**Kick-off: single-axle braked box trailer**

Riders, quad owners and tradesmen tow behind family cars. They want a closed trailer that one person can load and hitch, and a smoother body than the flat-sided boxes on sale. We plan 1,500 a year at a works cost of €3,200.

**Load**
- Payload at least 750 kg; empty mass at most 500 kg.
- Takes a motorcycle (250 kg, 2.3 m long, 1.4 m high) or a quad (2.1 m long, 1.25 m wide, 350 kg with its rider), over rough lanes.
- Floor at most 400 mm above the ground; vehicles climb in at 15 degrees or less.
- For loading tools by hand, the user must also be able to stand right at the rear sill.
- Gear beside the load can be reached from the kerb side, through at least 900 x 500 mm.
- It must not tip when loaded off the car.

**Size**
- At most 4.7 m long, 2.3 m wide and 2.25 m high, for a single garage.

**Car**
- 50 mm ball, centre 395 to 465 mm above the ground, rated for 75 kg vertically.
- 13-pin socket, 12 V. Nothing else may be fitted to the car.

**Road and handling**
- It brakes when the car brakes, can be backed, stops itself if it breaks loose, and holds on an 18 % slope when parked.
- Wheel travel at least 50 mm.
- No hand force above 150 N.

**Environment**
- It stands outdoors all year and runs on salted roads. The frame should last ten years without repainting, and the load must stay dry.

**Us**
- We are a metal trailer works. We have no laminating shop and can't staff one, and there is no money for press dies for steel parts.

---

## What the loads come to

I rate the trailer at 1300 kg: 475 kg empty and 825 kg of payload (8100 N). For rough lanes I take 3 g.

- **Ball:** 75 kg at 3 g is about 2250 N.
- **Floor:** 8100 N spread out, or 1250 N under one motorcycle wheel.
- **Loading slope:** 350 kg, 3430 N, at mid-span.

## Getting the floor below 400 mm

| Question | Taken | Alternative at the brief's limits | Why it loses |
|---|---|---|---|
| Wheels | beside the body | under the floor | 600 mm tyres and 50 mm of travel put the floor above 650 |
| Suspension | trailing arms | straight 60 mm beam at wheel centre | top at 330, 40 of rise and 42 of floor make 412 |
| Rear | ramp in a frame that swings as a door | door and loose ramps | a 400 mm floor at 15 degrees needs ramps of 1.55 m, to be lifted and stowed |
| | | ramp only | 1.6 m of ramp lies between user and sill |
| Brake | overrun | electric | needs a controller in the car |
| Body | one-piece moulded shell | flat panels in corner profiles | every roof and nose joint is sealed by hand, 1,500 times a year |

The frame's underside is at 312. Crossmembers of 30 and plywood of 12 put the floor at 354.

## Frame and drawbar

Two side rails, 80 x 30 x 4, carry eight crossmembers, 50 x 30 x 2. Behind the drawbar, the busiest crossmember supports 363 of the floor's 2360 mm: 1240 N over 1524 mm is 237 N m, or 88 MPa at rest and 263 at 3 g. S355 takes that; S235 would not.

Behind the spring seats, the payload bends each rail with 830 N m. The rear door, about 55 kg, adds 270, and shell, floor and frame about 290. Over 13,800 mm³ the 1390 N m give 101 MPa, or 302 at 3 g, without help from the shell. Walls of 2 mm have 8000 mm³ and would pass 500, where S355 yields at 355.

A motorcycle wheel in the middle of a bare crossmember gives 176 MPa at rest, and yield at about 2 g. So a plywood board, 300 wide and 18 thick, is glued along the middle of the floor. A crossmember gives way at 115 N/mm, and the board over two bays of 335 at 186 N/mm. The crossmember under the wheel then keeps (0.5 + 115/186) / (1.5 + 115/186), or 53 %, and its neighbours take the rest: 93 MPa at rest and 279 at 3 g. The board's rear end is bevelled, so that a wheel rolls onto it.

The drawbar is a V of two arms, 100 x 40 x 3, cranked up from under the floor to the coupling. A single pole would load the crossmembers at mid-span, where they are weakest. From the ball to the first crossmember is 1730 mm: 2250 N x 1730 mm over 37,700 mm³ gives 103 MPa.

## Springing an empty and a full trailer

Each arm pivots 400 mm ahead of its wheel, and its coil spring stands 495 behind the pivot. Wire of 14, a mean diameter of 106 and three coils give 107 N/mm. Full payload adds 4050 N a wheel, so 3270 N at the spring: 31 mm, or 3.5 degrees of arm. The rubber stop touches at 4.8 degrees and ends the swing at 7.8. A hydraulic damper slants up behind each spring.

The wheels stand 30 mm behind the floor's middle. An even payload then leaves about 50 kg on the ball, about the customary 4 % of 1300. With the wheels 65 mm further forward it would leave about 25, and the trailer could sway.

## Braking with only a ball to pull on

When the car slows, a 50 x 5 drawtube slides up to 90 mm into its housing, against a gas damper. Its collar turns a lever with arms of 91 and 34, which pulls the brake rod 34 mm. A balance bar shares the pull between two cables.

The handbrake pulls the same rod through a slot of its own. It can pull 45 mm, so its gas spring takes up the shoes again when auto-reverse lets them yield. The breakaway cable pulls this lever on.

## Raising the nose

A Tr 20 x 4 screw lifts a jockey wheel: 750 N x 9 mm x tan 12.5° is 1.5 N m, or 11 N at a 135 mm crank. With 75 kg at the ball the jockey wheel carries about 960 N, which takes 14 N. The wheel rises straight between the drawbar's arms, and a key holds it for the road. A folding wheel would stow without being set by hand, but needs a hinge and a link. With the castor at any angle the leg rises 35 mm, which lowers the coupling from 440 to 394.

## A ramp that is also a door

Ten hollow planks are welded between two 80 x 40 x 4 stiles. The quad at mid-span gives 1400 N m over two stiles of 11,000 mm³: 64 MPa, in metal softened by welding. A motorcycle wheel in mid-plank gives 425 N m over 6900 mm³, 62 MPa.

The ramp hinges on a carrier that has its own two pivots on the left, so no latch serves as a hinge. Two gas struts carry most of the ramp's weight. Two props under the rear corners keep the trailer from tipping.

## Shell without a laminating shop

We can't lay up glass fibre, so we buy the shell from an outside laminator, 4 mm thick. Pressed bakelite is brittle, and a stone could knock pieces off it at speed. Some 14 m² of glass fibre and polyester weigh about 84 kg, 8 more than bakelite. At 1,500 a year the laminator needs several moulds. Elastic adhesive, 3 mm thick, joins shell to steel and lets them grow differently.

## Pieces and processes

| Pieces | Material | Process | What it asks |
|---|---|---|---|
| Rails, crossmembers, axle tube | S355 | sawn, welded, hot-dip galvanised; rails then tapped for the shell's screws | stock sections, open ends or vents |
| Drawbar arms | S355 | bent, drilled, galvanised | large radius, straight ends |
| Brackets, hangers, lugs | S235, S355 | laser-cut, some bent | flat blanks, no dies |
| Trailing arms | S355 | sawn, welded; bush seats bored afterwards | access to both seats |
| Stub axles | S355 | turned | thread relief |
| Overrun lever | cast steel | investment cast, drilled | fillets |
| Shell | glass fibre and polyester | hand-laid by an outside laminator, trimmed, drilled, painted | draft of 0.55 degrees, even wall |
| Planks, door frames | 6063-T6 | extruded, sawn | one section for each family |
| Ramp stiles, tabs | 6061-T6 | sawn or laser-cut, welded | hinge holes reamed after welding |
| Floor, wheel board, door panel | plywood | routed | two floor sheets, each under 1220 long; the board in one length of 2320 |
| Crank, grab handle | PA6-GF30 | injection moulded | draft, even wall |
| Mudguards, chocks | PP | injection moulded | draft, even wall |

Coupling head, wheel brakes, drums, wheels, dampers, gas springs, lamps, locks and hinges are bought. They are safety items or catalogue goods that we couldn't make for less.

## Order of assembly

1. Weld and galvanise the chassis and arms.
2. Fit arms, springs, dampers and brakes.
3. Fit the brake rod, overrun unit, coupling and jockey wheel.
4. Screw down the floor and glue the wheel board onto it.
5. Lower the shell over the frame, bond and screw it, and rivet the nose trim.
6. Add mudguards, lamps and side door, then carrier and ramp.
7. Fit props and road wheels; test brakes and lights.

## Check against the brief

| Target | Verdict |
|---|---|
| 4.7 x 2.3 x 2.25 m | met: 4.24 x 2.02 x 2.03 |
| Empty 500 kg, payload 750 kg | mass met by the parts' sum, 475, to be weighed; payload of 825 met by the sum, with the rails at 302 MPa at 3 g against 355, and to be tested on rough lanes |
| Floor 400 mm, slope 15 degrees | met: 354, or 372 on the wheel board; 11.7 |
| Room for motorcycle and quad | met: opening 1454 wide at its narrowest and 1599 high; 2360 long at full width |
| Quad on the slope | met: 64 MPa against about 115, where 6061-T6 yields beside a weld |
| Motorcycle on rough lanes | met by the sum: 279 MPa at 3 g against 355, with its wheels on the board |
| Quad on rough lanes | crossmembers met by the sum: half the 3430 N on one of them, with wheels about 1 m apart, gives 225 N m, or 84 MPa at rest and 251 at 3 g against 355. The 12 mm floor under a wheel in the widest bay, 535, isn't shown: it has to be worked out, and the bay given another crossmember if it fails |
| Standing at the sill | met: ramp and carrier swing aside |
| Kerb-side opening | met: 1026 x 608 |
| No tipping | to be tested on the props |
| Ball at 395 to 465 | met: 394 to 573 empty; fully laden, a ball below about 402 needs the castor pointing fore or aft |
| 75 kg on the ball | met while the payload's centre lies no more than about 105 mm ahead of the wheels; see below |
| 13-pin, 12 V | met |
| Braking, backing, breakaway, 18 % slope | to be tested |
| Wheel travel 50 mm | met: 63 between stops |
| 150 N by hand | crank 14 N; ramp about 30 N by estimate; handbrake missed: letting it off from full pull takes up to about 315 N, since its gas spring pushes with 2100 N at 68 mm and the hand works at 450. The spring must come down below 150 x 450 / 68, about 990 N, with its friction and tolerance counted in; whether that still holds on the slope, and stops a trailer that has broken loose, has to be worked out, or else the lever's arms change too |
| Ten years, dry load | to be tested |
| No laminating, no steel dies | met |
| €3,200 | not costed, and the shell's price has to be asked of laminators. Stock sections, laser-cut plate, bought brakes and a ramp that doubles as the door serve it |

**Weak spots, some still open**
- The 50 kg on the ball is a sum, to be weighed. With its load well back the trailer can still sway, so heavy things belong over the wheels or a little forward. A loading plate must tell the user so; the model has none yet.
- The jockey wheel must be swung to trail before it is wound home.
- Fully laden, about 29 mm of upward wheel travel remains, most of it in the rubber.
- We make the overrun unit, jockey wheel, mudguards and chocks, which many builders buy. An overrun unit of our own needs brake tests to UN R13 and type approval to UN R55, both still to be obtained.
- The cables have a tight way through the drawbar's arms: the crush tubes leave 8.5 mm for a cable of 8, which can chafe there. Before release it needs a thinner cable or another way past them.

**Not yet in the model that follows**
- A handbrake that lets off within 150 N: it holds up the release.
- A thinner cable, or another way past the crush tubes: it holds up the release too.
- The loading plate.

design.py (build123d, millimetres) builds the pieces and their assembly, and ends with product, the parts list, where each made piece names the folder of its shop programs. Its other words: bodies: what moves as one, the first standing still; joins: how the copies of a body hold; joints: a tree, each at 0 in the pose drawn; stops: copies that meet at the end of a range; loops: pins that close a linkage; couples: gears, screws, belts and cables; followers: pushed along until they touch; rolls: how it runs on the floor; springs: their two ends; cables: drawn only; order: each copy with the way it comes from, and how far; show: about six seconds of the product at work; along: threaded on before the wire is fixed; carries: the load of its use; yearly: how many are made in a year; spec: the ratings, loads, sizes and flows of such a product. Part 1 of 5:

FILE: design.py
"""Single-axle braked box trailer, 1300 kg. x runs across (the side door is at -x), y rearward, z up."""
import functools
from math import acos, asin, atan2, cos, degrees, dist, hypot, radians, sin, tan

from build123d import *


# Outlines list their corners as (x, y) or (x, y, radius), counter-clockwise. Of a pair, copy 1 is on the door's side.
SIDES = (-1, 1)
THIN, PLATE, THICK, PLAY = 3, 6, 10, 0.5  # steel plate, and the end play of pinned plates

# ---- Shell
HALF, SKIRT_Z, ROOF_Z, WALL = 800, 314, 1995, 4
LEAN = 0.55  # the walls' draft
SHELL_END, NOSE_Y, NOSE_RAKE = 1200, -1740, 0.01
LOWER_PLAN = [(HALF, 1400), (HALF, -1205, 150), (650, -1430, 870), (0, -2070, 300)]
UPPER_PLAN = [(750, 1300), (750, -1190, 300), (595, -1395, 700), (0, -1955, 300)]
UPPER_Z, UPPER_LEAN = 800, 1.5
SHOULDER = [(-2100, 200), (1400, 200), (1400, ROOF_Z), (520, ROOF_Z, 2000), (-445, 1775, 4000), (-1205, 1555, 700), (-2100, 930)]
CROWN = [(-2100, 200), (1500, 200), (1500, 1915), (-650, 2040, 5000), (-2100, 1955)]
BROW = [(NOSE_Y - 200 * NOSE_RAKE, SKIRT_Z - 200), (1500, 100), (1500, 2300), (-1130, 2300), (-1130, 2090), (-1585, 1950, 300), (NOSE_Y + 770 * NOSE_RAKE, SKIRT_Z + 770, 800)]
REAR_CUT = [(SHELL_END, 0), (1600, 0), (1600, 2200), (1235, 2200), (1235, 2010), (1262, 1965), (1268, 1928), (SHELL_END, 1925)]
SHOULDER_R, HOLLOW_R, EAVE_R, EDGE_R = 40, 18, 130, 45
SILL_FRONT, SILL_H, SILL_CAP, TRIM_T, TRIM_H, TRIM_RIVET_Z = -1150, 83, 20, 3, 42, 330
BED = 1  # elastic adhesive or foam tape under the trim, the door frame and the ramp's plastic fittings
SILL_T, SILL_R, SILL_L = TRIM_T - BED, 0.5, SHELL_END - SILL_FRONT - SILL_CAP
TRIM_PITCH, TRIM_CORNER = 115, 410
TRIM_RIVETS = [k * TRIM_PITCH for k in range(3)] + [TRIM_CORNER + k * TRIM_PITCH for k in range(6)]  # along the nose, from its middle
RIB, WALL_POST_L, WALL_POST_Y, BOW_L, BOW_Y = 30, 1300, (-390, 400), 1480, 780  # stiffeners inside the walls and the roof

# ---- Chassis
FRAME_Z, FRONT_Y, REAR_Y = 312, -1130, 1230
RAIL_W, RAIL_H, RAIL_T, CROSS_W, CROSS_H, FRAME_T = 30, 80, 4, 50, 30, 2
BOND, BEAD_W, BEAD_L, SKIRT_SCREWS = 3, 50, 2300, range(-1100, 1101, 440)  # the adhesive between frame and shell, and the screws behind the sills
SKIRT_SCREW_D, SKIRT_SCREW_L, SKIRT_HEAD_R = 5, 16, 4.65  # M5, in threads tapped in the rails
POST_BEAD_W, DAM_T = 16, 8  # the beads run into each other all round the shell
RIB_BEAD_W = 24  # elastic beads let the aluminium stiffeners grow and shrink on the shell
RIVET_HOLE = 5.1  # for rivets of 4.8, with room for the zinc
RAIL_IN = round(HALF - WALL - BOND - RAIL_H * tan(radians(LEAN)) - RAIL_W, 1)
CROSS_Y = [-1105, -780, -455, 80, 270, 540, 875, 1205]
RAIL_X, RAIL_TOP, CROSS_TOP = RAIL_IN + RAIL_W / 2, FRAME_Z + RAIL_H, FRAME_Z + CROSS_H
RIM_INSET, RIM_H, NOSE_BEAM_Y, NOSE_BEAM_H, NOSE_BEAM_L = WALL + BOND, 40, -1430, 25, 1180
FLOOR_T, FLOOR_HALF, FLOOR_JOINT, FLOOR_SCREW_D, FLOOR_SCREW_X = 12, 760, CROSS_Y[3], 5.5, (-600, 0, 600)
RING_X, RING_Y, WASHER_T, FLOOR_Z = 690, (CROSS_Y[1], CROSS_Y[6]), 2.5, CROSS_TOP + FLOOR_T  # lashing rings
BOARD_Y, BOARD_W, BOARD_T, BOARD_TIP, BOARD_BEVEL = (-1100, 1220), 300, 18, 3, 90  # under a motorcycle's wheels
DRAW_W, DRAW_H, DRAW_T, DRAW_L, DRAW_V = 40, 100, 3, 2170, 13
DRAW_TIP_X, DRAW_TIP_Y, DECK_Z, DRAW_FLAT, CRANK_ANGLE, CRANK_R = 60, -2545, 399, 230, 14, 500
CRANK_RUN = (DECK_Z - FRAME_Z - 2 * CRANK_R * (1 - cos(radians(CRANK_ANGLE)))) / sin(radians(CRANK_ANGLE))
DRAW_TAIL = DRAW_L - DRAW_FLAT - 2 * CRANK_R * sin(radians(CRANK_ANGLE)) - CRANK_RUN * cos(radians(CRANK_ANGLE))
DRAW_BOLTS, CRUSH_D, TIE, TIE_Y, TIE_Z = (62, 190), 17, 30, -1826, 250
TYPE_PLATE, TYPE_PLATE_AT = (100, 62, 1), (705, 262)
EYE_D, EYE_R, EYE_LEG, EYE_AT = 6, 15, 34, 35  # the breakaway cable's guide
POST, HEADER, HEADER_HALF = 50, 35, 775
HEADER_Z = ROOF_Z - WALL - BOND - HEADER
POST_L = (HEADER_Z - RAIL_TOP) / cos(radians(LEAN))

# ---- Suspension and wheels
AXLE_D, AXLE_T, AXLE_HALF, PIVOT_Y, PIVOT_Z = 60, 6, 818, -320, 215
AXLE_Z = FRAME_Z - AXLE_D / 2
SADDLE_REACH, SADDLE_WRAP, LAP_TOP = 195, 17, CROSS_TOP - 2  # plates that lap the rails' inner webs
PIVOT_D, PIVOT_T, PIVOT_L, PIVOT_BOLT, PIVOT_PLAY = 48, 7, 300, 16, 0.5
PIVOT_SLEEVE, PIVOT_SLEEVE_T, PIVOT_SEAT, BUSH_FLANGE, BUSH_L, BUSH_GRIP, BUSH_PLAY = 25, 4, 35, 3, 45, 0.04, 0.4
ARM_W, ARM_H, ARM_T, ARM_OUT, ARM_NOSE = 50, 60, 5, 805, 35
ARM_END, ARM_MITRE, GUSSET, GUSSET_GAP = 197, 58, 150, 24  # the arm's end slopes away under the rail
HANGER_OUT = ARM_OUT + BUSH_FLANGE + PIVOT_PLAY + PLATE / 2
HANGER_SPAN = PIVOT_L + 2 * (BUSH_FLANGE + PIVOT_PLAY) + PLATE
WHEEL_X, WHEEL_Y, TYRE_R, TYRE_W, RIM_R, WHEEL_OFFSET = 904, 80, 300, 175, 178, 30  # 175/70 R14 C on 5.5 J x 14
RIM_W, RIM_LIP, SPOKE_W, SPOKE_SPREAD, TREAD_BLOCKS = 140, 17, 10, 7, 36
WHEEL_PCD, WHEEL_BORE, WHEEL_DISC = 112, 66.6, 16  # 5 x 112 hub face
DROP_T, DROP_R, DROP_PACKER, BRAKE_PCD, BRAKE_BOSS, STUB_WELD = 15, 55, (140, 45), 80, 12, 6
DROP_LAND = 12  # round the packer, for a fillet weld of 10 on all four sides
STUB_X, HUB_FACE = ARM_OUT + 2 * DROP_T, WHEEL_X + WHEEL_OFFSET
STUB_ROOT, STUB_D, STUB_SHOULDER, BEARING_D, BEARING_OD, BEARING_W, STUB_THREAD, STUB_L = 40, 48, 65, 34, 64, 37, 24, 122
SPRING_X, SPRING_Y, SPRING_D, SPRING_WIRE, SPRING_COILS, SPRING_FREE = 688, 175, 120, 14, 3, 185
SEAT_HALF, SEAT_R, SEAT_T, PACKER_H, CUP_D, CUP_T, CUP_H, BUMP_H = 70, 64, 15, 25, 89, 3, 15, 70
ARM_LOW = PIVOT_Z - ARM_H / 2
SEAT_Z = ARM_LOW - PACKER_H
SPRING_L = CROSS_TOP - THICK - SEAT_Z
DAMPER_EYE, DAMPER_LOW, DAMPER_TOP, LUG_LAP = 24, (270, 150), (445, 285), 70
DROOP, BUMP = 1.4, 7.8  # the arm's swing; the rubber touches at 4.8

# ---- Overrun brake and coupling
TOW_Z, BALL_Y, BALL_D, STROKE = 440, -2835, 50, 90  # ISO 1103 ball of 50
HOUSING_D, HOUSING_T, BELLOWS_Y, BACK_Y = 70, 5.5, -2511, -2218
HOUSING_FRONT, HOUSING_END, COVER_LAP, SLOT_W, BACK_HALF, BACK_TOP, BACK_BOLT = -2540, -2337, 8, 24, 66, 490, (52, 455)
HOUSING_L, BASE_END = HOUSING_END - HOUSING_FRONT, BACK_Y - PLATE
DRAWTUBE_D, DRAWTUBE_T, DRAWTUBE_FRONT, HEAD_BOLT_Y, HEAD_END, HEAD_W = 50, 5, -2760, (-2734, -2680), -2660, 60
GUIDE_D, GUIDE_L, GUIDE_FLANGE, GREASE_D, GREASE_L, NIPPLE_IN = 60, 50, 4, 53, 26, 42
BUFFER_D, BUFFER_L, PUSHER_D, PUSHER_DROP = 62, 10, 66, 64
OVERRUN_STROKE, OVERRUN_RESERVE = 100, 6  # the damper can extend further than the buffer gives, so that the buffer takes the towing pull
PUSHER_END = HOUSING_END + GUIDE_FLANGE + BUFFER_L + THICK
BELLOWS_R, BELLOWS_ROOT, BELLOWS_T, BELLOWS_COLLAR, BELLOWS_PITCH = 58, 41, 2.5, 14, 32
BELLOWS_BORES = (HOUSING_D - 2, DRAWTUBE_D - 1.5)  # stretched on
BELLOWS_L = BELLOWS_Y - HEAD_END - 1
LEVER, LEVER_ARM, LEVER_PAD, LEVER_NECK, PULL_ARM, PULL_ANGLE = (-2246, 312), 91, 10, (11, 67, 9), 34, -99  # the stroke pulls the rod 34
LEVER_REST, LEVER_FULL = (degrees(asin((PUSHER_END + run + LEVER_PAD - LEVER[0]) / LEVER_ARM)) for run in (0, STROKE))
HUB_D, HUB_L, LEVER_BOLT, LEVER_SLEEVE, PEG_D, PEG_THREAD = 28, 73, 10, 17, 9, 12
HANDBRAKE_X, HANDBRAKE_OFF, HANDLE_Y, HANDLE_Z, BLADE_W, HANDLE_D, HANDLE_T, HANDLE_L, GRIP_DEPTH = -74, 55, -2250, 460, 30, 22, 3, 290, 70  # off, the grip stays behind the ball at full overrun
SHAFT, SHAFT_D, SHAFT_L, PARK_ARM, PARK_ANGLE = (-2321, 339), 20, 115, 63, -119
PARK_PULL = 45  # more than the auto-reverse brakes give way, so that the gas spring takes them up again on rolling back
STORE_ARM, STORE_ANGLE, STORE_END, STORE_L, STORE_STROKE, STORE_PIN = 80, -55, (-1862, 295), 420, 150, 15  # the gas spring passes centre before the rod moves
BREAKAWAY = (-10, -74)  # its pin stays below the shaft all through the swing, so that a pull forward sets the brake
ROD_X, HUB_X = HANDBRAKE_X + (THICK + PLATE) / 2 + PLAY, HANDBRAKE_X + 1.5 * THICK + 2 * PLAY
PULL_X, HANGERS_X = HUB_X + THICK / 2, (HUB_X - PLAY - THICK / 2, HUB_X + HUB_L + PLAY + PLATE / 2)
ROD_D, ROD_Z, ROD_START, ROD_END, ROD_THREAD, BALANCE_Y, BALANCE_W, CABLE_SPREAD = 10, 280, 150, -995, 70, -1042, 38, 40
ROD_HOOK_H, ROD_SLOT, ROD_SPRING_D, ROD_SPRING_WIRE, ROD_SPRING_COILS, ROD_SPRING_FREE = 34, (69, 20), 22, 2, 14, 125
HEAD_PIVOT, HEAD_SHUT = (-2765, 488), 35
PLUG_AT, PLUG_TILT, PLUG_L, PLUG_PITCH = (0, 555), 55, 80, 60

# ---- Jockey wheel; a key holds its fork straight as it winds up between the drawbar's arms, instead of folding
JOCKEY_Y, JOCKEY_D, JOCKEY_T, JOCKEY_TOP, NIPPLE_Z = -2163, 60, 3, 1030, 1015
JOCKEY_LOW, FUNNEL_Z, FUNNEL_LOW, FUNNEL_ANGLE, KEYWAY_W, KEY_L = 480, 498, 488, 35, 16, 40
LEG_FREE, LEG_AHEAD, LEG_UP = 35, 70, 215  # the leg's rise with the castor at any angle (ball at 395), pointing ahead (ball at 350) and trailing
KEY_Z = JOCKEY_LOW - LEG_FREE
UPRIGHT_HALF, UPRIGHT_Z, UPRIGHT_TOP, FLANGE_H, FLANGE_T, FLANGE_BOLT_X, FLANGE_BOLT_Z = 80, 346, 590, 100, 15, 50, (510, 540, 570)
LEG_D, LEG_T, LEG_L, FORK_TOP, FORK_W, FORK_DEPTH, FORK_L, FORK_BARS = 53, 2.5, 515, 260, 80, 78, 60, ((-4, -38), (17, -62))
CASTOR_R, CASTOR_W, CASTOR_TRAIL, CASTOR_BORE, CASTOR_SLEEVE_T = 112, 60, 115, 20, 3.5
FORK_R, FORK_BAR_D, DRAIN_D = 8, 12, 12
SCREW_D, SCREW_PITCH, SCREW_LOW, SCREW_TOP, SCREW_THREAD, NUT_L, NUT_FLANGE, NUT_PIN_Z = 20, 4, 635, 1066, 360, 30, 5, -13  # Tr 20 x 4
THRUST_D, THRUST_H, COLLAR_H = 35, 10, 20  # thrust bearing 51104
PIN_D, PIN_L, CRANK_PIN_L, NUT_PIN_L = 6, 30, 45, 12
CRANK_Z, CRANK_H, CRANK_THROW, CRANK_BOSS, CRANK_TIP, SKIN, DRAFT, KNOB_D, KNOB_L = JOCKEY_TOP + PLATE + 1, 34, 135, 34, 18, 3.5, 1, 32, 100
PIN_Z = (SCREW_LOW + 10, JOCKEY_TOP - THRUST_H - COLLAR_H / 2, JOCKEY_TOP + PLATE + PLAY + COLLAR_H / 2)
GRAB_Z, GRAB_H, GRAB_SKIRT, GRAB_HALF, GRAB_REACH, GRAB_BAR, GRAB_EAR = 885, 32, 28, 58, 125, 20, 44

# ---- Side door; a runs in from the frame's edge, b out from the wall
DOOR_Y, DOOR_Z, DOOR_W, DOOR_H = -765, 959, 680, 1098
FRAME_WEB, FRAME_FACE, STOP_A, STOP_B, LEAF_A, LEAF_B, LEAF_LIP, PANEL_A, PANEL_B, PANEL_T = 17, 4, 36, -22, 24, -13, 58, 46, 1.6, 12
FRAME_SECTION = [(0, BED), (FRAME_WEB, BED), (FRAME_WEB, STOP_B), (STOP_A, STOP_B), (STOP_A, STOP_B + 2.5), (20, STOP_B + 2.5), (20, FRAME_FACE), (2, FRAME_FACE), (0, 2)]
LEAF_SECTION = [(LEAF_A, LEAF_B), (LEAF_LIP, LEAF_B), (LEAF_LIP, -10.6), (PANEL_A, -10.6), (PANEL_A, PANEL_B), (LEAF_LIP, PANEL_B), (LEAF_LIP, FRAME_FACE), (LEAF_A, FRAME_FACE)]
LEAF_HOLLOW = [(LEAF_A + 2, LEAF_B + 2), (PANEL_A - 2, LEAF_B + 2), (PANEL_A - 2, FRAME_FACE - 2), (LEAF_A + 2, FRAME_FACE - 2)]
DOORWAY, DRIP_H = (DOOR_W - 2 * FRAME_WEB + 1, DOOR_H - 2 * FRAME_WEB + 1), 26
DRIP_SECTION, DRIP_L = [(BED, 0), (19, 0), (19, -5), (22, -5), (22, 4), (3, DRIP_H), (BED, DRIP_H)], 710
DRIP_HOLLOW = [(3, 3), (18.5, 3), (3, 21)]
DOOR_SEAL_T = 9.5  # pressed to 6.5
HINGE_A, HINGE_V, HINGE_L, HINGE_R, HINGE_T, HINGE_HOLE, HINGE_PITCH = 22, 438, 66, 5, 2.5, 14, 44
LOCK_A, LOCK_V, LOCK_L, LOCK_OFFSET, LOCK_D, LOCK_SQUARE, TONGUE_L = 74, (375, -295), 115, 40, 16, 8, 50
LOCK_PLATE_D, LOCK_PLATE_T = 3 * LOCK_D, 2  # behind the panel
HOLDER_Y, HOLDER_Z, HOLDER_D, HOLDER_H, HOLDER_BALL, HOLDER_PITCH, CATCH_D, CATCH_H = -1148, 450, 22, 27, 16, 42, 26, 12
MARKER, MARKER_Y, MARKER_Z = (70, 45, 18), (-770, 780), 798

# ---- Two-way rear door
RAMP_HALF, RAMP_Y, RAMP_T, RAMP_Z, PLANK_H, PLANK_T, PLANK_V, PLANKS = 760, 1236, 25, 350, 162, 2, 4, 10
STILE_W, STILE_D, STILE_T, STILE_TIP = 80, 40, 4, 60
RAMP_H, RAMP_BACK, STILE_BACK, STILE_X = PLANKS * PLANK_H, RAMP_Y + RAMP_T, RAMP_Y + STILE_D, RAMP_HALF - STILE_W / 2
STILE_L = round(RAMP_H - THICK - STILE_D / 2 * tan(radians(STILE_TIP)), 1)
RAMP_AXIS, STRUT_LOW, STRUT_TOP, STRUT_L, STRUT_STROKE = (1260, 334), (26, -120), (38, 378), 504, 200
PIVOT_PIN, PIVOT_PIN_L, HINGE_BUSH, HINGE_GAP, TAB_BEVEL, THRUST_WASHER = 12, 25, 14, 12, 4, 4
CARRIER, CARRIER_T, CARRIER_HALF = 40, 3, 804
CARRIER_Y, CARRIER_Z, CARRIER_LOW = RAMP_Y + CARRIER / 2, FRAME_Z - CARRIER / 2, FRAME_Z - CARRIER
SWING_X, SWING_Y, SWING, HEEL, HEEL_R = 812, 1294, 95, 76, 8
BRACKET_HALF, BRACKET_END, BRACKET_RAMP, BRACKET_RAMP_ANGLE = 36, 28, 14, 20
LATCH_X, LATCH_Y, LATCH_Z, LATCH_DEPTH, LATCH_LIFT, LATCH_PITCH, LATCH_L, PLUNGER_LIFT = 777, 1290, 1490, 16, 22, 50, 80, 20
PADLOCK, RAMP_STOP_Z, PULL_D, PULL_R, PULL_LEG, PULL_L, PULL_Z = (795, 1256, 12), 1400, 12, 30, 24, 70, 1200
SEAL_W, SEAL_T, TRIANGLE, TRIANGLE_AT, PLATE_HOLDER, PLATE_HOLDER_Z = 12, 9, 150, (560, 560), (520, 110, 7), 530

# ---- Mudguards, rear corners and lamps
GUARD_Z, GUARD_R, GUARD_LEG, GUARD_FLARE, GUARD_TURN, GUARD_W, GUARD_T, GUARD_EDGE = 340, 350, 45, 5, 9, 205, 3, 24
GUARD_WINDOW, GUARD_BAND, GUARD_SINK, GUARD_BAND_END, GUARD_BOLT_R, GUARD_BOLTS, GUARD_GAP = 290, 95, 7, 60, 310, (-58, -22, 22, 58), 4
GUARD_ARCH, GUARD_LIP = 310, 7  # the wheel comes off through the arch
LOOP, LOOP_T, LOOP_R, LOOP_TOP, LOOP_KNEES, LOOP_OUT = 25, 2, 75, 1110, (955, 640), 158
OUTRIGGER, OUTRIGGER_T, OUTRIGGER_IN = 40, 4, 700
PANEL_Z, LAMP_PANEL_T, REAR_LAMP, REAR_LAMP_AT = (375, 690), 2, (100, 240, 35), (872, 515)
PROP_X, PROP_D, PROP_T, PROP_Z, PROP_L, SLEEVE_D, SLEEVE_T, SLEEVE_L, CLAMP_Z = 868, 42, 2.5, 282, 610, 50, 3.5, 62, 318
STAY_TOE, STAY_LAND = 6, 4  # the gusset behind the sleeve
PROP_Y, FOOT, BAIL_D, BAIL_LEG = REAR_Y - OUTRIGGER - SLEEVE_D / 2, (90, 48), 5, 42
CLAMP_D, CLAMP_L, CLAMP_THREAD, CLAMP_TIP, CLAMP_R, CLAMP_ARM, PROP_STEP, PROP_STEPS = 12, 50, 30, 3, 18, 36, 30, 5
CHOCK_Y, CHOCK_Z, CHOCK_L, CHOCK_H, CHOCK_PEAK, CHOCK_W, CHOCK_T, CHOCK_TOE, CHOCK_TAB, CHOCK_NUT = 880, 402, 195, 105, 142, 100, 3.5, 14, 32, 3.2
CHOCK_R, CHOCK_TEETH = 320, range(20, CHOCK_L, 20)  # the tyre stands on the toe, and presses the teeth into the ground
HOOK_GAP = 2  # under the stowed chock's toe: room to tilt it off its stud, and for the PP to grow in the sun
FRONT_LAMP, FRONT_LAMP_AT, LAMP_PITCH, LAMP_NECK = (80, 56, 42), (848, 358), 50, 24
CABLE_D, CABLE_X, GLAND_D, GLAND_L, CLIP_R, CLIP_T, CLIP_REACH, DRAW_CLIP = 8, 588, 12, 14, 6.3, 1.8, 12.5, (14, -4)
JUNCTION, JUNCTION_Y, FEED_X = (90, 60, 28), -185, 30

# Standard fasteners: (standard, diameter, a screw's length or a nut's fine pitch)
STANDARD = {
    "Pivot nut": ("ISO10511", 16, 0), "Damper bolt": ("ISO4017", 12, 55), "Damper nut": ("ISO10511", 12, 0), "Bump stop nut": ("ISO10511", 10, 0),
    "Brake bolt": ("ISO4017", 10, 25), "Housing bolt": ("ISO4017", 12, 130), "Housing nut": ("ISO10511", 12, 0), "Head bolt": ("ISO4017", 12, 80),
    "Head nut": ("ISO10511", 12, 0), "Lever bolt": ("ISO4017", LEVER_BOLT, 90), "Back bolt": ("ISO4017", 10, 30), "Back nut": ("ISO10511", 10, 0),
    "Balance nut": ("ISO4032", 10, 0), "Strut bolt": ("ISO4017", 8, 35),
    "Strut nut": ("ISO10511", 8, 0), "Jockey bolt": ("ISO4017", 10, 40), "Jockey nut": ("ISO10511", 10, 0), "Castor bolt": ("ISO4017", 12, 100),
    "Castor nut": ("ISO10511", 12, 0), "Knob nut": ("ISO10511", 8, 0), "Grab bolt": ("ISO4017", 6, 20), "Grab nut": ("ISO10511", 6, 0),
    "Ring bolt": ("ISO4017", 10, 65), "Ring nut": ("ISO10511", 10, 0), "Mudguard bolt": ("ISO7380", 6, 20), "Mudguard nut": ("ISO10511", 6, 0),
    "Chock bolt": ("ISO4017", 6, 25), "Chock nut": ("ISO4035", 6, 0), "Tongue screw": ("ISO7380", 5, 10), "Lock nut": ("ISO4035", 16, 1.5),
    "Ramp nut": ("ISO10511", 10, 0), "Swing nut": ("ISO10511", 10, 0),
    "Lamp screw": ("TAPPING", 4.2, 13), "Front lamp screw": ("TAPPING", 4.2, 16), "Holder screw": ("ISO7380", 5, 12)}
HEXAGON = {6: (10, 4, 5.2, 7), 8: (13, 5.3, 6.8, 9.2), 10: (16, 6.4, 8.4, 11.4), 12: (18, 7.5, 10.8, 14.4), 16: (24, 10, 14.8, 19.6)}  # flats, head, nut, lock nut

RIVETS = {  # diameter, length, grip
    "Trim rivet": (4.8, 20, TRIM_T + RIM_INSET + THIN), "Frame rivet": (4, 16, 10.5), "Leaf rivet": (4, 8, 4.5), "Holder rivet": (4, 12, 7),
    "Latch rivet": (4.8, 12, THIN + STILE_T), "Clip rivet": (4.8, 8, CLIP_T + FRAME_T), "Drawbar rivet": (4.8, 10, CLIP_T + DRAW_T)}
UP = (Align.CENTER, Align.CENTER, Align.MIN)
DOWN = (Align.CENTER, Align.CENTER, Align.MAX)
X, Y, Z = Vector(1, 0, 0), Vector(0, 1, 0), Vector(0, 0, 1)
CUT, KEEP = Mode.SUBTRACT, Mode.INTERSECT


# ---- Places
def at(origin, z=Z, x=None):
    return Plane(origin, x_dir=x, z_dir=z).location


def side_on(x, y, z):
    """For a plate that stands lengthwise: its x runs rearward and its y up."""
    return at((x, y, z), X, Y)


def facing(s, x, y, z):
    """For a plate that stands across, on side s: its x runs outward and its y up."""
    return at((s * x, y, z), -s * Y, s * X)


def wall_x(z):
    return HALF - tan(radians(LEAN)) * (z - SKIRT_Z)


def on_wall(s, y, z):
    """On the outside of a side wall: y runs up it and z out of it."""
    return at((s * wall_x(z), y, z), (s * cos(radians(LEAN)), 0, sin(radians(LEAN))), s * Y)


def on_drawbar(s):
    return at((s * DRAW_TIP_X, DRAW_TIP_Y, DECK_Z - DRAW_H / 2), Z, (s * sin(radians(DRAW_V)), cos(radians(DRAW_V)), 0))


def between_arms(y):
    """Half the room between the drawbar's arms."""
    return DRAW_TIP_X + (y - DRAW_TIP_Y) * tan(radians(DRAW_V)) - DRAW_W / 2 / cos(radians(DRAW_V))


def polar(r, angle):
    return r * cos(radians(angle)), r * sin(radians(angle))


def bearing(a, b):
    return degrees(atan2(b[1] - a[1], b[0] - a[0]))


def plus(a, b):
    return a[0] + b[0], a[1] + b[1]


def mirrored(half):
    return [(-c[0], *c[1:]) for c in half if c[0]] + half[::-1]


NOSE_CORNER = (LOWER_PLAN[2][0] * (LOWER_PLAN[3][1] - NOSE_Y) / (LOWER_PLAN[3][1] - LOWER_PLAN[2][1]), NOSE_Y, EDGE_R)
NOSE_PLAN = [(HALF, -1000), *LOWER_PLAN[1:3], NOSE_CORNER]
PULL_PEG, PARK_PEG, STORE_LUG = polar(PULL_ARM, PULL_ANGLE), polar(PARK_ARM, PARK_ANGLE), polar(STORE_ARM, STORE_ANGLE)
PEG_AT, ROD_Y = plus(LEVER, polar(PULL_ARM, PULL_ANGLE - LEVER_REST)), SHAFT[0] + PARK_PEG[0]
NIPPLE_Y = (HOUSING_END - NIPPLE_IN, HOUSING_FRONT + NIPPLE_IN)
RAIL_Y, RAIL_Z = (FRONT_Y + REAR_Y) / 2, FRAME_Z + RAIL_H / 2
POST_BEAD_Z = RAIL_Z + BEAD_W / 2
SKIRT_FIXINGS = [at((s * wall_x(RAIL_Z), RAIL_Y + y, RAIL_Z), s * X, s * Y) for s in SIDES for y in SKIRT_SCREWS]  # square to the rails
HOUSING_BOLTS = [(on_drawbar(s) * Pos(d, 0, DRAW_H / 2 + PLATE)).position for s in SIDES for d in DRAW_BOLTS]
FLOOR_SCREWS = [(x, y) for y in CROSS_Y if y != FLOOR_JOINT for x in FLOOR_SCREW_X]
RINGS = [(s * RING_X, y) for s in SIDES for y in RING_Y]
JUNCTION_EAR = JUNCTION[0] / 2 + 8
JUNCTION_SCREWS = [(s * CABLE_X + k * JUNCTION_EAR, JUNCTION_Y) for s in SIDES for k in SIDES]
DOOR = on_wall(-1, DOOR_Y, DOOR_Z)
GUARD_BASE = GUARD_W / 2
GUARD_HOLES = [Pos(0, GUARD_BASE, 0) * Rot(DRAFT, 0, 0) * at((x, 0, z + GUARD_LEG), Y, X) for z, x in (polar(GUARD_BOLT_R, a) for a in GUARD_BOLTS)]
GUARDS = [on_wall(s, WHEEL_Y, GUARD_Z) * Pos(0, 0, GUARD_GAP) * Rot(0, 0, -s * GUARD_TURN) * Pos(0, -GUARD_LEG, 0) * Rot(-90 - DRAFT, 0, 0) * Pos(0, -GUARD_BASE, 0) for s in SIDES]
GUARD_FIXINGS = [guard * hole * Pos(0, 0, GUARD_GAP) * Rot(180, 0, 0) for guard in GUARDS for hole in GUARD_HOLES]
CHOCK_FIXINGS = [on_wall(s, CHOCK_Y, CHOCK_Z) * Pos(0, CHOCK_L + CHOCK_TAB / 2) for s in SIDES]
HINGES = [DOOR * Pos(DOOR_W / 2 - HINGE_A, s * HINGE_V, FRAME_FACE) for s in SIDES]
FRAME_FIXINGS = [h * Pos(HINGE_HOLE, s * HINGE_PITCH / 2, -FRAME_FACE) for h in HINGES for s in SIDES]
HOLDER_FIXINGS = [on_wall(-1, HOLDER_Y, HOLDER_Z) * Pos(0, s * HOLDER_PITCH / 2) for s in SIDES]


# ---- Sketches and stock shapes
def outline(corners, inset=0):
    with BuildSketch() as sketch:
        Polygon(*[c[:2] for c in corners], align=None)
        for x, y, r in (c for c in corners if len(c) > 2 and c[2]):
            fillet(sketch.vertices().sort_by_distance((x, y, 0))[0], r)
        if inset:
            offset(amount=-inset, kind=Kind.INTERSECTION)
    return Sketch([f if f.normal_at().Z > 0 else -f for f in sketch.faces()])


def hull(*circles):
    """The outline round circles (x, y, radius), counter-clockwise."""
    tangents = [(a, b, bearing(a, b) - degrees(acos((a[2] - b[2]) / dist(a[:2], b[:2])))) for a, b in zip(circles, circles[1:] + circles[:1])]
    with BuildSketch() as sketch:
        with BuildLine():
            for (a, b, out), (_, _, on) in zip(tangents, tangents[1:] + tangents[:1]):
                Line(plus(a, polar(a[2], out)), plus(b, polar(b[2], out)))
                CenterArc(b[:2], b[2], out, (on - out) % 360)
        make_face()
    return sketch.sketch


def rounded(w, h, r=3):
    return outline([(-w / 2, -h / 2, r), (w / 2, -h / 2, r), (w / 2, h / 2, r), (-w / 2, h / 2, r)])


def plate(t, shape, *holes):
    """A flat piece about z = 0, with holes (x, y, diameter)."""
    with BuildPart() as piece:
        with BuildSketch():
            add(shape)
            for x, y, d in holes:
                with Locations((x, y)):
                    Circle(d / 2, mode=CUT)
        extrude(amount=t / 2, both=True)
    return piece.part


def box_section(w, h, wall):
    with BuildSketch() as sketch:
        RectangleRounded(w, h, 1.5 * wall)
        RectangleRounded(w - 2 * wall, h - 2 * wall, 0.5 * wall, mode=CUT)
    return sketch.sketch


def ring(d, bore=0):
    with BuildSketch() as sketch:
        Circle(d / 2)
        if bore:
            Circle(bore / 2, mode=CUT)
    return sketch.sketch


def profile(corners, *hollows):
    with BuildSketch() as sketch:
        add(outline(corners))
        for hollow in hollows:
            add(outline(hollow), mode=CUT)
    return sketch.sketch


def bar(section, length, start=0, end=0):
    """A length along z, about z = 0; start and end mitre it across x."""
    with BuildPart() as piece:
        with BuildSketch():
            add(section)
        extrude(amount=length / 2 + 100 * bool(start or end), both=True)
        for way, mitre in ((-1, start), (1, end)) if start or end else ():
            split(bisect_by=Plane((0, 0, way * length / 2), z_dir=(way * sin(radians(mitre)), 0, -way * cos(radians(mitre)))))
    return piece.part


def tube(d, wall, length):
    return bar(ring(d, d - 2 * wall), length)


def tapered(shape, height, taper=DRAFT):
    with BuildPart() as piece:
        with BuildSketch():
            add(shape)
        extrude(amount=height, taper=taper)
    return piece.part


def turned(*corners):
    """Revolved about z from corners (radius, z)."""
    with BuildPart() as piece:
        with BuildSketch(Plane.XZ):
            add(outline(corners))
        revolve(axis=Axis.Z)
    return piece.part


def bent(section, *moves):
    """Bent from the origin along +z. A move is a straight length, or (angle, radius) toward +x."""
    point, heading = (0, 0), 90
    with BuildPart() as piece:
        with BuildLine(Plane.XZ):
            for move in moves:
                if isinstance(move, tuple):
                    turn = 90 if move[0] > 0 else -90
                    centre = plus(point, polar(move[1], heading - turn))
                    CenterArc(centre, move[1], heading + turn, -move[0])
                    heading -= move[0]
                    point = plus(centre, polar(move[1], heading + turn))
                else:
                    Line(point, point := plus(point, polar(move, heading)))
        with BuildSketch():
            add(section)
        sweep()
    return piece.part


def drilled(part, *groups):
    """Each group is (diameter, depth, places); a hole runs down its place's z."""
    with BuildPart() as piece:
        add(part)
        for d, depth, places in groups:
            with Locations(*places):
                Cylinder(d / 2, depth, align=DOWN, mode=CUT)
    return piece.part


def across(corners, inset=0, half=1000):
    """A side view (y, z) drawn out across the trailer."""
    with BuildPart() as piece:
        with BuildSketch(Plane.YZ):
            add(outline(corners, inset))
        extrude(amount=half, both=True)
    return piece.part


# ---- Shell and trim
def trim_fixings():
    """On the outside of the nose, at the height of the trim's rivets."""
    plan = outline(mirrored(NOSE_PLAN)).wire()
    middle = plan.param_at_point((0, NOSE_Y, 0))
    spots = [(middle + d / plan.length) % 1 for d in sorted({s * d for d in TRIM_RIVETS for s in SIDES})]
    normals = [(plan % u).cross(Z) for u in spots]
    return [at(plan @ u + TRIM_RIVET_Z * Z, n if n.Y < 0 else -n, Z) for u, n in zip(spots, normals)]


TRIM_FIXINGS = trim_fixings()
SHELL_HOLES = [(6.6, GUARD_FIXINGS + CHOCK_FIXINGS), (4.1, FRAME_FIXINGS + HOLDER_FIXINGS), (RIVET_HOLE, TRIM_FIXINGS), (FLOOR_SCREW_D, SKIRT_FIXINGS)]


def tier(plan, z, lean, side_view, edge_r, inset):
    with BuildPart() as body:
        with BuildSketch(Plane.XY.offset(z)):
            add(outline(mirrored(plan), inset))
        extrude(amount=2100 - z, taper=lean)
        add(across(side_view, inset), mode=KEEP)
        roof = [f for f in body.faces() if f.normal_at().Z > 0.5]
        fillet([e for f in roof for e in f.edges() if abs(e.center().X) > 1 or e.geom_type != GeomType.LINE], edge_r - inset)
    return body.part


@functools.cache
def shell_body(inset=0):
    with BuildPart() as body:
        add(tier(LOWER_PLAN, SKIRT_Z, LEAN, SHOULDER, SHOULDER_R, inset))
        add(tier(UPPER_PLAN, UPPER_Z, UPPER_LEAN, CROWN, EAVE_R, inset))
        fillet(body.edges(Select.NEW), HOLLOW_R + inset)
        add(across(BROW, inset), mode=KEEP)
        fillet([e for e in body.edges(Select.NEW) if e.center().Z > SKIRT_Z + 1], EDGE_R - inset)
    return body.part


def doorway():
    with BuildPart() as opening:
        with BuildSketch(Plane(DOOR).offset(-WALL - 1)):
            Rectangle(*DOORWAY)
        extrude(amount=200, dir=-X)
    return opening.part


def make_shell():
    with BuildPart() as shell:
        add(shell_body())
        add(shell_body(WALL), mode=CUT)
        add([across(REAR_CUT), doorway()], mode=CUT)
        for d, places in SHELL_HOLES:
            with Locations(*places):
                Cylinder(d / 2, 3 * WALL, mode=CUT)
        with Locations(*[p * Pos(0, 0, -FLOOR_SCREW_D) for p in SKIRT_FIXINGS]):
            Cone(0, FLOOR_SCREW_D + 1, FLOOR_SCREW_D + 1, align=UP, mode=CUT)
    return shell.part


def nose_shape(outer, inner, end, height):
    """The nose's plan between two insets (None: filled), ahead of y = end."""
    with BuildPart() as piece:
        with BuildSketch():
            add(outline(mirrored(NOSE_PLAN), outer))
            if inner is not None:
                add(outline(mirrored(NOSE_PLAN), inner), mode=CUT)
            split(bisect_by=Plane.XZ.offset(-end))
        extrude(amount=height)
    return piece.part


def nose_holes(z):
    return [(RIVET_HOLE, 15, [Pos(0, 0, -z) * p * Pos(0, 0, TRIM_T + 1) for p in TRIM_FIXINGS])]


def make_nose_trim():
    return drilled(nose_shape(-TRIM_T, 0, SILL_FRONT, TRIM_H), *nose_holes(SKIRT_Z))


def make_sill():
    return bar(rounded(SILL_T, SILL_H, SILL_R), SILL_L)


def make_sill_cap():
    return bar(rounded(SILL_CAP, TRIM_T + 1, 1), SILL_H)


def make_wall_post():
    return bar(box_section(RIB, RIB, FRAME_T), WALL_POST_L)


def make_roof_bow():
    return bar(box_section(RIB, RIB, FRAME_T), BOW_L)


def make_type_plate():
    return plate(TYPE_PLATE[2], rounded(*TYPE_PLATE[:2]))


# ---- Chassis
RAIL_HOLES = [(SKIRT_SCREW_D, 5, [at((RAIL_W / 2, 0, y), X) for y in SKIRT_SCREWS])]


def make_side_rail():
    return drilled(bar(box_section(RAIL_W, RAIL_H, RAIL_T), REAR_Y - FRONT_Y), *RAIL_HOLES)


CROSS_HOLES = [(4.5, 5, [at((0, CROSS_H / 2, x), Y) for x in FLOOR_SCREW_X]), *[(d, 5, [at((0, up * CROSS_H / 2, s * RING_X), up * Y) for s in SIDES]) for d, up in ((11, 1), (16.2, -1))],
               (RIVET_HOLE, 5, [at((0, -CROSS_H / 2, s * (CABLE_X + CLIP_REACH)), -Y) for s in SIDES])]


def make_crossmember():
    # The large holes vent it for galvanising, and take the lashing rings' bolts and spacers
    return drilled(bar(box_section(CROSS_W, CROSS_H, FRAME_T), 2 * RAIL_IN), *CROSS_HOLES)


def make_nose_rim():
    return drilled(nose_shape(RIM_INSET, RIM_INSET + THIN, FRONT_Y, RIM_H), *nose_holes(FRAME_Z))


def make_nose_plate():
    return nose_shape(RIM_INSET + THIN, None, FRONT_Y, THIN)


def make_nose_beam():
    return bar(box_section(CROSS_W, NOSE_BEAM_H, FRAME_T), NOSE_BEAM_L)


DRAW_MOVES = (DRAW_FLAT, (CRANK_ANGLE, CRANK_R), CRANK_RUN, (-CRANK_ANGLE, CRANK_R), DRAW_TAIL)
DRAW_HOLES = [*[(d, 2 * DRAW_T, [at((side * DRAW_H / 2, 0, z), side * X) for z in DRAW_BOLTS]) for d, side in ((13, -1), (CRUSH_D + 0.3, 1))],
              (RIVET_HOLE, 2 * DRAW_T, [at((DRAW_H / 2, DRAW_CLIP[1], DRAW_CLIP[0]), X)])]


def make_drawbar_arm():
    return drilled(bent(box_section(DRAW_H, DRAW_W, DRAW_T), *DRAW_MOVES), *DRAW_HOLES)


def make_crush_tube():
    """Takes a housing bolt's clamping force through the hollow arm."""
    return tube(CRUSH_D, 2, DRAW_H - DRAW_T)


TIE_HOLES = [(10, 5, [at((0, -TIE / 2, s * (between_arms(TIE_Y) - TIE)), -Y) for s in SIDES])]  # vents for galvanising


def make_drawbar_tie():
    return drilled(bar(box_section(TIE, TIE, FRAME_T), 2 * between_arms(TIE_Y), -DRAW_V, DRAW_V), *TIE_HOLES)


TIE_LUG_HOLES = [(8, THICK, [Pos(0, 0, THICK / 2)])]


def make_tie_lug():
    # It hooks over the tie's front edge
    front, top = TIE_Y - TIE / 2 - STORE_END[0], TIE_Z + TIE / 2 - STORE_END[1]
    shape = outline([(front - 16, top - TIE, 6), (front, top - TIE), (front, top), (front + TIE, top), (13, 14, 12), (-18, 14, 12)])
    return drilled(plate(THICK, shape), *TIE_LUG_HOLES)


EYE_MOVES = (EYE_LEG, (180, EYE_R), EYE_LEG)


def make_cable_eye():
    return bent(ring(EYE_D), *EYE_MOVES)


WING_H, WING_R = 56, 33
WING_MOVES = ((90 - DRAW_V, WING_R - THICK / 2), 50)
WING_X = between_arms(BACK_Y + WING_R) - WING_R / cos(radians(DRAW_V))
UPRIGHT_HOLES = [(5, THICK, [Pos(PLUG_AT[0] + s * PLUG_PITCH / 2, PLUG_AT[1], THICK / 2) for s in SIDES])]


def upright_plate(half_width):
    notch = [(THICK / 2 + 2, UPRIGHT_Z), (THICK / 2 + 2, LEVER[1] + LEVER_ARM + LEVER_PAD, 3)]  # for the overrun lever
    edge = [(UPRIGHT_HALF, UPRIGHT_TOP, 10), (UPRIGHT_HALF, UPRIGHT_Z + WING_H, 6), (half_width, UPRIGHT_Z + WING_H), (half_width, UPRIGHT_Z), *notch]
    bolts = [BACK_BOLT, *[(FLANGE_BOLT_X, z) for z in FLANGE_BOLT_Z]]
    return plate(THICK, outline(mirrored(edge)), (0, TOW_Z, 10.5), *[(s * x, z, 11) for s in SIDES for x, z in bolts])


def make_upright():
    # Two wings are bent back to lie along the drawbar's arms
    with BuildPart() as upright:
        add(upright_plate(WING_X))
        with Locations(*[at((s * WING_X, UPRIGHT_Z + WING_H / 2, 0), s * X, -Z) for s in SIDES]):
            add(bent(rounded(THICK, WING_H, 0), *WING_MOVES))
    return drilled(upright.part, *UPRIGHT_HOLES)


def make_cable_bracket():
    top = FRAME_Z - ROD_Z
    return plate(PLATE, outline([(-60, -18, 10), (60, -18, 10), (60, top), (-60, top)]), (0, 0, ROD_D + 0.6), *[(s * CABLE_SPREAD, 0, 9) for s in SIDES])


def make_rear_post():
    return bar(box_section(POST, POST, FRAME_T), POST_L, -LEAN, -LEAN)


def make_corner_plate():
    """Shuts the gap between floor and post, behind the ramp's seal."""
    return plate(THIN, rounded(POST - RAIL_W, RAIL_TOP - FLOOR_Z - PLAY, 0))


def make_header():
    return bar(box_section(HEADER, HEADER, FRAME_T), 2 * HEADER_HALF - HEADER, 45, -45)


def floor_holes(front, rear):
    """(x, y, diameter) of the screws and lashing bolts between two lines across the floor."""
    holes = [(*p, FLOOR_SCREW_D) for p in FLOOR_SCREWS] + [(*p, 11) for p in RINGS] + [(*p, 3) for p in JUNCTION_SCREWS]
    return [h for h in holes if front < h[1] < rear]

def floor(front, rear):
    with BuildPart() as panel:
        with BuildSketch():
            with Locations((0, (front + rear) / 2)):
                Rectangle(2 * FLOOR_HALF, rear - front)
        extrude(amount=-FLOOR_T)
        for x, y, d in floor_holes(front, rear):
            with Locations((x, y)):
                Hole(d / 2)
                if d == FLOOR_SCREW_D:
                    Cone(0, d, d, align=DOWN, mode=CUT)
    return panel.part


def make_front_floor():
    return floor(FRONT_Y, FLOOR_JOINT)


def make_rear_floor():
    return floor(FLOOR_JOINT, REAR_Y)


def make_wheel_board():
    """Spreads a motorcycle wheel's load over several crossmembers; its rear end is bevelled for rolling on."""
    front, rear = BOARD_Y
    return plate(BOARD_W, outline([(front, 0), (rear, 0), (rear, BOARD_TIP), (rear - BOARD_BEVEL, BOARD_T), (front, BOARD_T)]))


# ---- Suspension
def make_axle_tube():
    return tube(AXLE_D, AXLE_T, 2 * AXLE_HALF)


def make_axle_saddle():
    """It wraps the axle tube, laps the side rail and hooks under the crossmember ahead."""
    cross, under, top = CROSS_Y[2] + CROSS_W / 2 - PIVOT_Y, FRAME_Z - AXLE_Z, LAP_TOP - AXLE_Z
    edge = [(cross - CROSS_W, under), (cross - CROSS_W, under - 12), (cross, -SADDLE_WRAP, 20), (45, -SADDLE_WRAP, 40), (SADDLE_REACH, under), (SADDLE_REACH, top, 6), (cross, top), (cross, under)]
    with BuildSketch() as shape:
        add(outline(edge))
        Circle(AXLE_D / 2 + 0.2, mode=CUT)
        fillet(shape.vertices().sort_by_distance((0, 0, 0))[:2], 1)
    return plate(PLATE, shape.sketch)


def make_hanger():
    rise = AXLE_Z - PIVOT_Z
    return plate(PLATE, outline([(-24, -24, 20), (24, -24, 20), (40, rise), (-40, rise)]), (0, rise, AXLE_D), (0, 0, PIVOT_BOLT + 0.4))

ARM_L = ARM_END - PIVOT_Y + ARM_NOSE
ARM_HOLES = [(PIVOT_D, ARM_W, [at((0, ARM_W / 2, ARM_NOSE - ARM_L / 2), Y)])]


def make_trailing_arm():
    return drilled(bar(box_section(ARM_H, ARM_W, ARM_T), ARM_L, 0, -ARM_MITRE), *ARM_HOLES)


def make_arm_cap():
    return plate(THIN, rounded(ARM_W - 4, round((ARM_H - 7) / cos(radians(ARM_MITRE)))), (0, -30, 12))


def make_arm_gusset():
    """A pair boxes in the corner between arm and pivot tube; the snipe lets the zinc run out."""
    return plate(PLATE, outline([(12, 0), (GUSSET, 0), (GUSSET, 10), (10, GUSSET), (0, GUSSET), (0, 12)]))


def make_pivot_tube():
    return drilled(tube(PIVOT_D, PIVOT_T, PIVOT_L), (PIVOT_SEAT, BUSH_L + 2, [at((0, 0, s * PIVOT_L / 2), s * Z) for s in SIDES]))


def make_pivot_sleeve():
    """The pivot bolt clamps it between the hangers, and the bushes turn on it."""
    return tube(PIVOT_SLEEVE, PIVOT_SLEEVE_T, HANGER_SPAN - PLATE)


def make_pivot_bush():
    bore, seat = (PIVOT_SLEEVE + BUSH_PLAY) / 2, PIVOT_SEAT / 2 + BUSH_GRIP
    return turned((bore, -BUSH_L), (seat - 1, -BUSH_L), (seat, 2 - BUSH_L), (seat, 0), (PIVOT_D / 2, 0), (PIVOT_D / 2, BUSH_FLANGE), (bore, BUSH_FLANGE))


BRAKE_BOLTS = [polar(BRAKE_PCD / 2, a) for a in (45, 135, 225, 315)]
DROP_HOLES = [(10, DROP_T, [Pos(x, y, DROP_T / 2) for x, y in BRAKE_BOLTS])]


def drop_plate(bore):
    (w, h), middle = DROP_PACKER, PIVOT_Z - TYRE_R
    foot = [(s * w / 2, middle + k * h / 2, DROP_LAND) for s, k in ((-1, 1), (-1, -1), (1, -1), (1, 1))]
    return drilled(plate(DROP_T, hull((0, 0, DROP_R), *foot), (0, 0, bore)), *DROP_HOLES)


def make_drop_plate():
    return drop_plate(STUB_ROOT)


def make_drop_packer():
    """Sets the drop plate clear of the sill."""
    return plate(DROP_T, rounded(*DROP_PACKER, 8))


STUB_GRIP, STUB_TAIL = 0.04, -DROP_T - STUB_WELD


def make_stub_axle():
    # Its root is pressed through the drop plate and fillet-welded on both sides. Seat for a 34 x 64 x 37 compact bearing, then M24 x 1.5
    seat_end = STUB_SHOULDER + BEARING_W - 1
    root, body, seat, thread = (STUB_ROOT + STUB_GRIP) / 2, STUB_D / 2, BEARING_D / 2, STUB_THREAD / 2
    return turned((0, STUB_TAIL), (root - 1, STUB_TAIL), (root, STUB_TAIL + 1), (root, 0), (body, 0), (body, STUB_SHOULDER - 2), (body - 2, STUB_SHOULDER), (seat, STUB_SHOULDER),
                  (seat, seat_end - 1), (seat - 1, seat_end), (thread - 1.2, seat_end), (thread - 1.2, seat_end + 3), (thread, seat_end + 3), (thread, STUB_L - 1.5), (thread - 1.5, STUB_L), (0, STUB_L))


SEAT_HOLES = [(11, SEAT_T, [Pos(0, 0, SEAT_T / 2)])]


def make_lower_seat():
    reach = ARM_OUT - SPRING_X - 2
    return drilled(plate(SEAT_T, outline([(-SEAT_R, -SEAT_R, 40), (reach, -SEAT_R, 5), (reach, SEAT_R, 5), (-SEAT_R, SEAT_R, 40)])), *SEAT_HOLES)


def make_seat_packer():
    return bar(box_section(ARM_W, PACKER_H, THIN), 2 * SEAT_R)


def make_upper_seat():
    return plate(THICK, rounded(2 * (RAIL_IN - SPRING_X), 2 * SEAT_HALF))


def make_bump_post():
    return bar(box_section(ARM_W, ARM_H, ARM_T), ARM_H)


def make_spring_cup():
    return tube(CUP_D, CUP_T, CUP_H)


def coil(d, wire, length):
    return turned((d / 2 - wire, 0), (d / 2, 0), (d / 2, length), (d / 2 - wire, length))


def make_coil_spring():
    return coil(SPRING_D, SPRING_WIRE, SPRING_L)


def make_arm_lug():
    # A pair laps the spring seat's underside and its rear edge
    edge, under = SPRING_Y + SEAT_R - DAMPER_LOW[0], SEAT_Z - SEAT_T - DAMPER_LOW[1]
    shape = [(edge - LUG_LAP, under), (edge - LUG_LAP, under - 8), (edge, under - 22, 30), (17, -17, 15), (17, 17, 15), (edge, under + SEAT_T), (edge, under)]
    return plate(PLATE, outline(shape), (0, 0, 12.4))


def make_rail_lug():
    top = LAP_TOP - DAMPER_TOP[1]
    return plate(PLATE, outline([(-16, -17, 14), (16, -17, 14), (45, top, 4), (-45, top, 4)]), (0, 0, 12.4))


# ---- Overrun brake and handbrake
def make_housing_base():
    # The pusher's tail runs in the middle slot; the handbrake, when off, lies on the end of the other
    outer, inner = HANDBRAKE_X - THICK / 2 - 1, HANDBRAKE_X + THICK / 2 + PLAY
    off_stop = SHAFT[0] + (HANDLE_Y - BLADE_W / 2 - SHAFT[0]) / cos(radians(HANDBRAKE_OFF)) - (DECK_Z + PLATE - SHAFT[1]) * tan(radians(HANDBRAKE_OFF))
    edge, slot_end = [(92, BELLOWS_Y + 4, 10), (130, HOUSING_END, 14)], HOUSING_END + GUIDE_FLANGE
    slots = [(-inner, BASE_END), (SLOT_W / 2, BASE_END), (SLOT_W / 2, slot_end, 5), (-SLOT_W / 2, slot_end, 5), (-SLOT_W / 2, BASE_END), (inner, BASE_END), (inner, off_stop), (outer, off_stop), (outer, HOUSING_END, 5)]
    return plate(PLATE, outline(edge + slots + [(-x, y, r) for x, y, r in edge[::-1]]), *[(p.X, p.Y, 13) for p in HOUSING_BOLTS])


HOUSING_HOLES = [(6, 8, [at((HOUSING_D / 2, 0, s * (HOUSING_L / 2 - NIPPLE_IN)), X) for s in SIDES])]
GUIDE_HOLES = [(6.2, 8, [at((GUIDE_D / 2 + BUSH_GRIP, 0, -NIPPLE_IN), X)])]
COVER_L, COVER_LEG = BASE_END - HOUSING_END + COVER_LAP, TOW_Z - DECK_Z - PLATE


def make_housing_tube():
    return drilled(tube(HOUSING_D, HOUSING_T, HOUSING_L), (GUIDE_D, GUIDE_L + 2, [at((0, 0, s * HOUSING_L / 2), s * Z) for s in SIDES]), *HOUSING_HOLES)


def make_housing_cover():
    """A U over the pusher's run, which ties the tube to the back plate."""
    return bent(rounded(THIN, COVER_L, 0), COVER_LEG, (180, (HOUSING_D + THIN) / 2), COVER_LEG)


def make_back_plate():
    edge = [(SLOT_W, BACK_TOP, 30), (BACK_HALF, BACK_BOLT[1] + 14, 12), (BACK_HALF, DECK_Z), (SLOT_W / 2, DECK_Z), (SLOT_W / 2, TOW_Z)]
    return plate(PLATE, outline(mirrored(edge)), (0, TOW_Z, HOUSING_D), *[(s * BACK_BOLT[0], BACK_BOLT[1], 11) for s in SIDES])


def make_guide_bush():
    # Its inner half is a grease chamber; the nipple's shank enters the hole and keeps the bush in place
    bore, seat, flange = (DRAWTUBE_D + BUSH_PLAY) / 2, GUIDE_D / 2 + BUSH_GRIP, PUSHER_D / 2
    return drilled(turned((GREASE_D / 2, -GUIDE_L), (seat - 1, -GUIDE_L), (seat, 2 - GUIDE_L), (seat, 0), (flange, 0), (flange, GUIDE_FLANGE), (bore, GUIDE_FLANGE),
                          (bore, GREASE_L - GUIDE_L), (GREASE_D / 2, GREASE_L - GUIDE_L)), *GUIDE_HOLES)


DRAWTUBE_L = BACK_Y - STROKE - DRAWTUBE_FRONT
DRAWTUBE_HOLES = [(13, DRAWTUBE_D, [at((DRAWTUBE_D / 2, 0, y - DRAWTUBE_FRONT - DRAWTUBE_L / 2), X) for y in HEAD_BOLT_Y])]  # ISO 273 fine, for M12


def make_drawtube():
    return drilled(tube(DRAWTUBE_D, DRAWTUBE_T, DRAWTUBE_L), *DRAWTUBE_HOLES)


def make_pusher():
    """A collar that takes the towing pull on the buffer; its tail works the lever and keeps the drawtube from rolling."""
    with BuildSketch() as shape:
        Circle(PUSHER_D / 2)
        with Locations((0, -PUSHER_DROP / 2)):
            RectangleRounded(SLOT_W - 2 * PLAY, PUSHER_DROP, 3)
    return plate(THICK, shape.sketch, (0, 0, DRAWTUBE_D + 0.3))
